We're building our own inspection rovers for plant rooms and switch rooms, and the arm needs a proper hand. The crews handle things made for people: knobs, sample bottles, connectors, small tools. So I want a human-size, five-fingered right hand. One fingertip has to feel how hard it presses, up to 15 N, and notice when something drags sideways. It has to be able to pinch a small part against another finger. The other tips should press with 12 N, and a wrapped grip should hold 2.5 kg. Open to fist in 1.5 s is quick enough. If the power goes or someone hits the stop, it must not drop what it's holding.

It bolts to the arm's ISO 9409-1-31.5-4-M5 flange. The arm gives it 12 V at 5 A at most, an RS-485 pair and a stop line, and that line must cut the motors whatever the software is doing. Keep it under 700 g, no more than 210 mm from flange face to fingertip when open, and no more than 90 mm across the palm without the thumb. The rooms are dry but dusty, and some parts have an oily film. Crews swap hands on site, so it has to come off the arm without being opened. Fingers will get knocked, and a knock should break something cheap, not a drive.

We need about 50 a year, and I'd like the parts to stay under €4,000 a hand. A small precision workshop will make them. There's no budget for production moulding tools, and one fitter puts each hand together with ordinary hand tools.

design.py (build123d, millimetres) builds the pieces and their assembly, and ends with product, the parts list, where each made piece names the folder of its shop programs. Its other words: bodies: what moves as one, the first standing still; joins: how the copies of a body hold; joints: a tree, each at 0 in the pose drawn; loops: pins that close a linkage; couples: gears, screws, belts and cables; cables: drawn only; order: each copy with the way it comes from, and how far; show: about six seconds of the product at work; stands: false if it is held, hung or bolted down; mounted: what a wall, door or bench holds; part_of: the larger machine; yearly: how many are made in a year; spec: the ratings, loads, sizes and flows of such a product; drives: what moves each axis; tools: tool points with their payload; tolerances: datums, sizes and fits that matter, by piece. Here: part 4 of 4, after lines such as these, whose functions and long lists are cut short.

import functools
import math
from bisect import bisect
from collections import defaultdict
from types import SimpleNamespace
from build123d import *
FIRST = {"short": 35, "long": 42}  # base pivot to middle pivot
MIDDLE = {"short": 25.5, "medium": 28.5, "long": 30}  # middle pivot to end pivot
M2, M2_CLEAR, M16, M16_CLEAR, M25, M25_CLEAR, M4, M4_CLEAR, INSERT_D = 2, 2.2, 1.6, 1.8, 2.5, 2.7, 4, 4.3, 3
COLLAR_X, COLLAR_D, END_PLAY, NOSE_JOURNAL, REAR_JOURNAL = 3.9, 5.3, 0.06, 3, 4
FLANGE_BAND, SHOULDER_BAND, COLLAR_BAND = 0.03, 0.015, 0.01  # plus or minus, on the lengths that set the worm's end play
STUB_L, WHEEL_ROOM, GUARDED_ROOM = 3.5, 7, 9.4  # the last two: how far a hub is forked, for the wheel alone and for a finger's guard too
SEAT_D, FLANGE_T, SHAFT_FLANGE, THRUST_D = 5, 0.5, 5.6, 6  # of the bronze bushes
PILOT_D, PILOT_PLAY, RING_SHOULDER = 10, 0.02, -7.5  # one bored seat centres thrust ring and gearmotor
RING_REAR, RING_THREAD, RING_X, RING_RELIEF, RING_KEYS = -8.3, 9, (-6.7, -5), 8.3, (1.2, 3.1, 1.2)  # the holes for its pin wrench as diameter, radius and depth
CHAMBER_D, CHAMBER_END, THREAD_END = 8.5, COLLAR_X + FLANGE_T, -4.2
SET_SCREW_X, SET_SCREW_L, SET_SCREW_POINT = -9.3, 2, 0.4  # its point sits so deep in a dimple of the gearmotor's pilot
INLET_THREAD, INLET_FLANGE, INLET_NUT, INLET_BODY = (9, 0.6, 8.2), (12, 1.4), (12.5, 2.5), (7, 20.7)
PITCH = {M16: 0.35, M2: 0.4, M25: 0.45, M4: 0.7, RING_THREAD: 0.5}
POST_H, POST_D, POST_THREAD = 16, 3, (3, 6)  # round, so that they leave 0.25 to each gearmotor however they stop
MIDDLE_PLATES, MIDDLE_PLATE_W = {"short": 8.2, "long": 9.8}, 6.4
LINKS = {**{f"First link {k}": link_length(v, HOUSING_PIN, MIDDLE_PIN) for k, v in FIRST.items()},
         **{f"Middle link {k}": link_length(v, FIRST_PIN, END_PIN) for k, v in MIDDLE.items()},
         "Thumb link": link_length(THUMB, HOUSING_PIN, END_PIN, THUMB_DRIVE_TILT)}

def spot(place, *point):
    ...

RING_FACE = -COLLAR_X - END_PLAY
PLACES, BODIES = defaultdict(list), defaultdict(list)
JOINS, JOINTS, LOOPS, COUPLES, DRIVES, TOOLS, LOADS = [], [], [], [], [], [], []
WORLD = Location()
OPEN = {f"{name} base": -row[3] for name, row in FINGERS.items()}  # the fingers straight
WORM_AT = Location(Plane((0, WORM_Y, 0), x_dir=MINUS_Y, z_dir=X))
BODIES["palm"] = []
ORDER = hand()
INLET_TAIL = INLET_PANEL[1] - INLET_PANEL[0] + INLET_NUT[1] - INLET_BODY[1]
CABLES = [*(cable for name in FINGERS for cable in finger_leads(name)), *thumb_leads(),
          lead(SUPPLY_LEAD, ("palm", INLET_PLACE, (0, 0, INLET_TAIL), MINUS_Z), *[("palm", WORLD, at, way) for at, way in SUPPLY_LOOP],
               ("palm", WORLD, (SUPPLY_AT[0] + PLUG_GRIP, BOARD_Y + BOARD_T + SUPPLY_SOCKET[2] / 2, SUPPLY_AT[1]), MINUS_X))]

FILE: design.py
def made(material, finish, *names, **more):
    return {name: {"folder": name.lower().replace(" ", "_"), "material": material, "finish": finish, **more} for name in names}


def sized(name, sizes):
    return [f"{name} {size}" for size in sizes]


def thread(d, start, end, male=True, pitch=None, frame=WORLD):
    return {"male": male, "d": d, "pitch": pitch or PITCH[d], "from": spot(frame, 0, 0, start), "to": spot(frame, 0, 0, end)}


def bought(name, finish, material, grams, *threads):
    return {"bought": name, "finish": finish, "material": material, "grams": grams, **({"threads": list(threads)} if threads else {})}


def close_length(band, *faces, frame=WORLD):
    """The length between two faces on one axis, each given by a diameter on it and its place along the axis."""
    return {"features": [{"at": spot(frame, -d / 2, 0, z), "place": band} for d, z in faces]}


WHITE, DARK, STEEL = "#e4e2de paint", "#3c3d40 paint", "stainless steel 304"
# Servo units as they are sold for such hands. Of the larger one's length the three planetary stages with the pilot take 18, the flat iron-cored motor 11, encoder and driver 3
GEARMOTOR = "servo gearmotor 15 x 32, 12 V 0.8 A peak from the supply, brushless outer rotor 5.8 mN m peak, 64:1 planetary, pilot 10, encoder and PWM driver built in"
THUMB_GEARMOTOR = "servo gearmotor 13 x 30, 12 V 0.6 A peak from the supply, brushless outer rotor 4.3 mN m peak, 64:1 planetary, pilot 10, encoder and PWM driver built in"
INLET = "LEMO socket EEG.0B.305, 5 poles, 6.5 A, mounted from behind"

product = {
    "name": "Five-fingered robot hand with a tactile thumb tip",
    "yearly": 50,
    "pieces": {
        **made("aluminium 7075-T6", "aluminium", "Palm frame", "Thumb carrier", "Thumb core"),
        **made("aluminium 7075-T6", WHITE, *sized("First core", FIRST)),
        **made("stainless steel 303", "chrome", *sized("Middle core", MIDDLE), "End knuckle", "Wrist plate"),
        **made("stainless steel 303", "chrome", "Worm housing", "Thumb housing", threads=[thread(RING_THREAD, RING_SHOULDER, THREAD_END, False, frame=WORM_AT)]),
        **made("stainless steel 303", "stainless steel", "Wheel shaft", "Pivot pin"),
        **made("stainless steel 420", "stainless steel", "Worm"),
        **made("stainless spring steel 301", "chrome", *LINKS),
        **made("stainless steel 303", "blackened steel", "Trunnion"),
        **made("phosphor bronze", "nickel", "Pivot bush", "Shaft bush"),
        **made("phosphor bronze", "bronze", "Nose bush", "Worm wheel"),  # mesh and bushes run in a PTFE grease
        **made("phosphor bronze", "bronze", "Thrust ring", threads=[thread(RING_THREAD, *RING_X)]),
        **made(STEEL, "chrome", *sized("Middle plate", MIDDLE_PLATES), "First plate", "Thumb tongue", "Thumb guard", "Finger guard"),
        **made("PA12", WHITE, *sized("First back", FIRST), *sized("First front", FIRST), *sized("Middle shell", MIDDLE), "Fingertip", "Thumb back", "Thumb cradle", "Base back", "Base front", "Palm shell", "Back cover"),
        **made("PA12", DARK, "Thumb front", "Thumb band"),
        **made("rubber polyurethane", "#3c3d40 rubber", *sized("First pad", FIRST), "Tip pad", "Arched pad", "Heel pad", "Finger pad"),  # oil-resistant, 50 Shore A, cast in printed moulds
        **made("silicone", "clear", "Sensor cover"),
        **made("silicone", "#e8e8ea rubber", "Taxel block"),
        **made("FR4", "#2f8a55 plastic", "Sensor board", "Palm board"),
        "Gearmotor": bought(GEARMOTOR, "blackened steel", "steel", 22),
        "Gearmotor shaft": bought(GEARMOTOR, "steel", "steel", 0.3),
        "Thumb gearmotor": bought(THUMB_GEARMOTOR, "blackened steel", "steel", 16),
        "Thumb gearmotor shaft": bought(THUMB_GEARMOTOR, "steel", "steel", 0.3),
        "Angle sensor": bought("magnetic angle sensor, potted, 3.3 V, 12 bit", "black plastic", "PBT", 0.2),
        "Hall chip": bought("3-axis Hall sensor chip, I2C, 3.3 V, QFN-16 5 x 5", "black plastic", "epoxy", 0.06),
        "Potting": bought("epoxy potting resin", "black plastic", "epoxy", 0.01),
        "Shaft magnet": bought("disc magnet 2 x 1, N45, magnetised across its diameter", "nickel", "neodymium", 0.02),
        "Taxel magnet": {"bought": "MAGNET 2x1", "finish": "copper"},
        "Lead socket": bought("JST SH socket SM04B-SRSS-TB, 4 poles, 1 A", "white plastic", "PA6", 0.1),
        "Lead plug": bought("JST SH plug SHR-04V-S, 4 poles, 1 A", "white plastic", "PA6", 0.05),
        "Tactile socket": bought("JST SH socket SM05B-SRSS-TB, 5 poles, 1 A", "white plastic", "PA6", 0.1),
        "Tactile plug": bought("JST SH plug SHR-05V-S, 5 poles, 1 A", "white plastic", "PA6", 0.05),
        "Tip socket": bought("wire-to-wire socket, 4 poles at 0.8 pitch, 0.5 A", "white plastic", "PA6", 0.06),
        "Tip plug": bought("wire-to-wire plug, 4 poles at 0.8 pitch, 0.5 A", "white plastic", "PA6", 0.04),
        "Sensor plug": bought("wire-to-board plug, 3 poles at 0.8 pitch, 0.5 A", "white plastic", "PA6", 0.02),
        "Lead tie": bought("lacing tape 1.8 x 0.5", "black plastic", "PA6", 0.02),
        "Supply socket": bought("Molex Pico-Lock socket 504050-0791, 7 poles, 3 A each", "black plastic", "PA6", 0.2),
        "Supply plug": bought("Molex Pico-Lock plug 504051-0701, 7 poles, 3 A each", "black plastic", "PA6", 0.1),
        "Wrist socket": bought(INLET, "chrome", "brass", 5, thread(INLET_THREAD[0], 0, INLET_TAIL + INLET_BODY[1], pitch=INLET_THREAD[1])),
        "Socket nut": bought("LEMO slotted nut M9 x 0.6", "chrome", "brass", 1, thread(INLET_THREAD[0], 0, INLET_NUT[1], False, INLET_THREAD[1])),
        "Post": bought("round knurled spacer M2 x 16, 3 across, male and female", "brass", "brass", 1, thread(M2, 0, -POST_THREAD[0]), thread(M2, POST_H, POST_H - POST_THREAD[1], False)),
        "Insert": {"bought": "INSERT M2x3"},
        # In their H7 holes the dowels are 0.008 to 0.022 tight; the links run on them greased
        **{f"Dowel 2x{n}": bought(f"oversize dowel pin 2.02 x {n}, hardened, ground within 0.002", "steel", "bearing steel 100Cr6", round(0.025 * n, 2)) for n in (STUB_L, 8, 12)},
        "Shear pin": bought("grooved pin DIN 1473, brass, 1.5 x 6, 1.58 over its ridges", "brass", "brass", 0.08),
        "Dowel 2x6": {"bought": "ISO2338 2x6"},
        # Every thread that goes into metal is set with a removable threadlocker
        **{f"Screw M2x{n}": bought(f"low-head socket screw M2 x {n}, A2", "chrome", STEEL, round(0.09 + 0.02 * n, 2), thread(M2, 0, -n)) for n in (3, 4, 5, 6, 8, 12)},
        "Sunk screw M2x6": {"bought": "ISO10642 M2x6"},
        **{f"Sunk screw M1.6x{n}": bought(f"countersunk socket screw M1.6 x {n}, A2", "chrome", STEEL, round(0.02 + 0.012 * n, 2), thread(M16, -0.7, -n)) for n in (3, 4, 6)},
        "Set screw M1.6x2": bought("socket set screw with cone point ISO 4027 M1.6 x 2, A2", "chrome", STEEL, 0.02, thread(M16, SET_SCREW_L, 0.65)),
        "Cap screw M4x12": {"bought": "ISO4762 M4x12"},
        "Button screw M2.5x12": {"bought": "ISO7380 M2.5x12", "finish": "chrome"},
    },
    "tolerances": {
        **dict.fromkeys(("Worm housing", "Thumb housing"), close_length(SHOULDER_BAND, (PILOT_D - 0.5, RING_SHOULDER), (CHAMBER_D - 2, CHAMBER_END), frame=WORM_AT)),
        "Thrust ring": close_length(SHOULDER_BAND, (RING_THREAD, RING_SHOULDER), (THRUST_D - 1, RING_FACE)),
        "Nose bush": close_length(FLANGE_BAND, (THRUST_D - 0.5, 0), (THRUST_D - 1, -FLANGE_T)),
        "Worm": close_length(COLLAR_BAND, (COLLAR_D - 0.3, -COLLAR_X), (COLLAR_D - 0.3, COLLAR_X)),
    },
    "bodies": dict(BODIES),
    "joins": JOINS,
    "joints": JOINTS,
    "loops": LOOPS,
    "couples": COUPLES,
    "drives": DRIVES,
    "tools": TOOLS,
    # 12 V, 5 A: from the arm through the socket in the back cover and the flat supply lead (two wires a pole, RS-485 and the stop line) to the palm board's 5 A fuse.
    # Motor rail, 12 V: behind a transistor that the arm's stop button opens, whatever the controller does; the controller may open it too, and reads both back.
    #   Six flat leads (12 V, ground, serial pair) each reach a gearmotor, whose driver and encoder are in its rear cap. The drivers limit what they draw to 0.8 A
    #   at the fingers and 0.6 A at the thumb, all six 4.4 A; the windings' higher current flows only inside the units. The worms need no brakes.
    # Each angle sensor takes 3.3 V from its gearmotor's driver and reports to it through a short flat lead, which plugs into the rear cap.
    # Logic rail, 3.3 V, 0.1 A: from the palm board's step-down converter, for the controller and, through two flat pairs (supply and I2C) with a plug
    #   under the thumb's back, the three Hall chips.
    "cables": CABLES,
    "order": ORDER,
    "show": [
        {"move": {**OPEN, "thumb swing": -35}, "seconds": 1.2},
        {"move": {"thumb swing": -2, "index base": -10}, "seconds": 0.8},
        {"move": {"thumb knuckle": 28}, "seconds": 0.6},
        {"move": {"thumb knuckle": 0}, "seconds": 0.4},
        {"move": {"index base": OPEN["index base"]}, "seconds": 0.7},
        {"move": {"thumb swing": 24, "thumb knuckle": 45}, "seconds": 0.8},
        {"move": {"thumb swing": 0, "thumb knuckle": 0, "little base": 0, "ring base": -25}, "seconds": 1},
        {"move": {name: 0 for name in OPEN}, "seconds": 1},
    ],
    "stands": False,
    "mounted": ["Wrist plate-1"],
    "part_of": "robot arm",
    "spec": {"grams": 600, "volts": 12, "watts": 40, "loads": LOADS, "mates": [["Wrist plate-1", "PCD 31.5"]]},
}
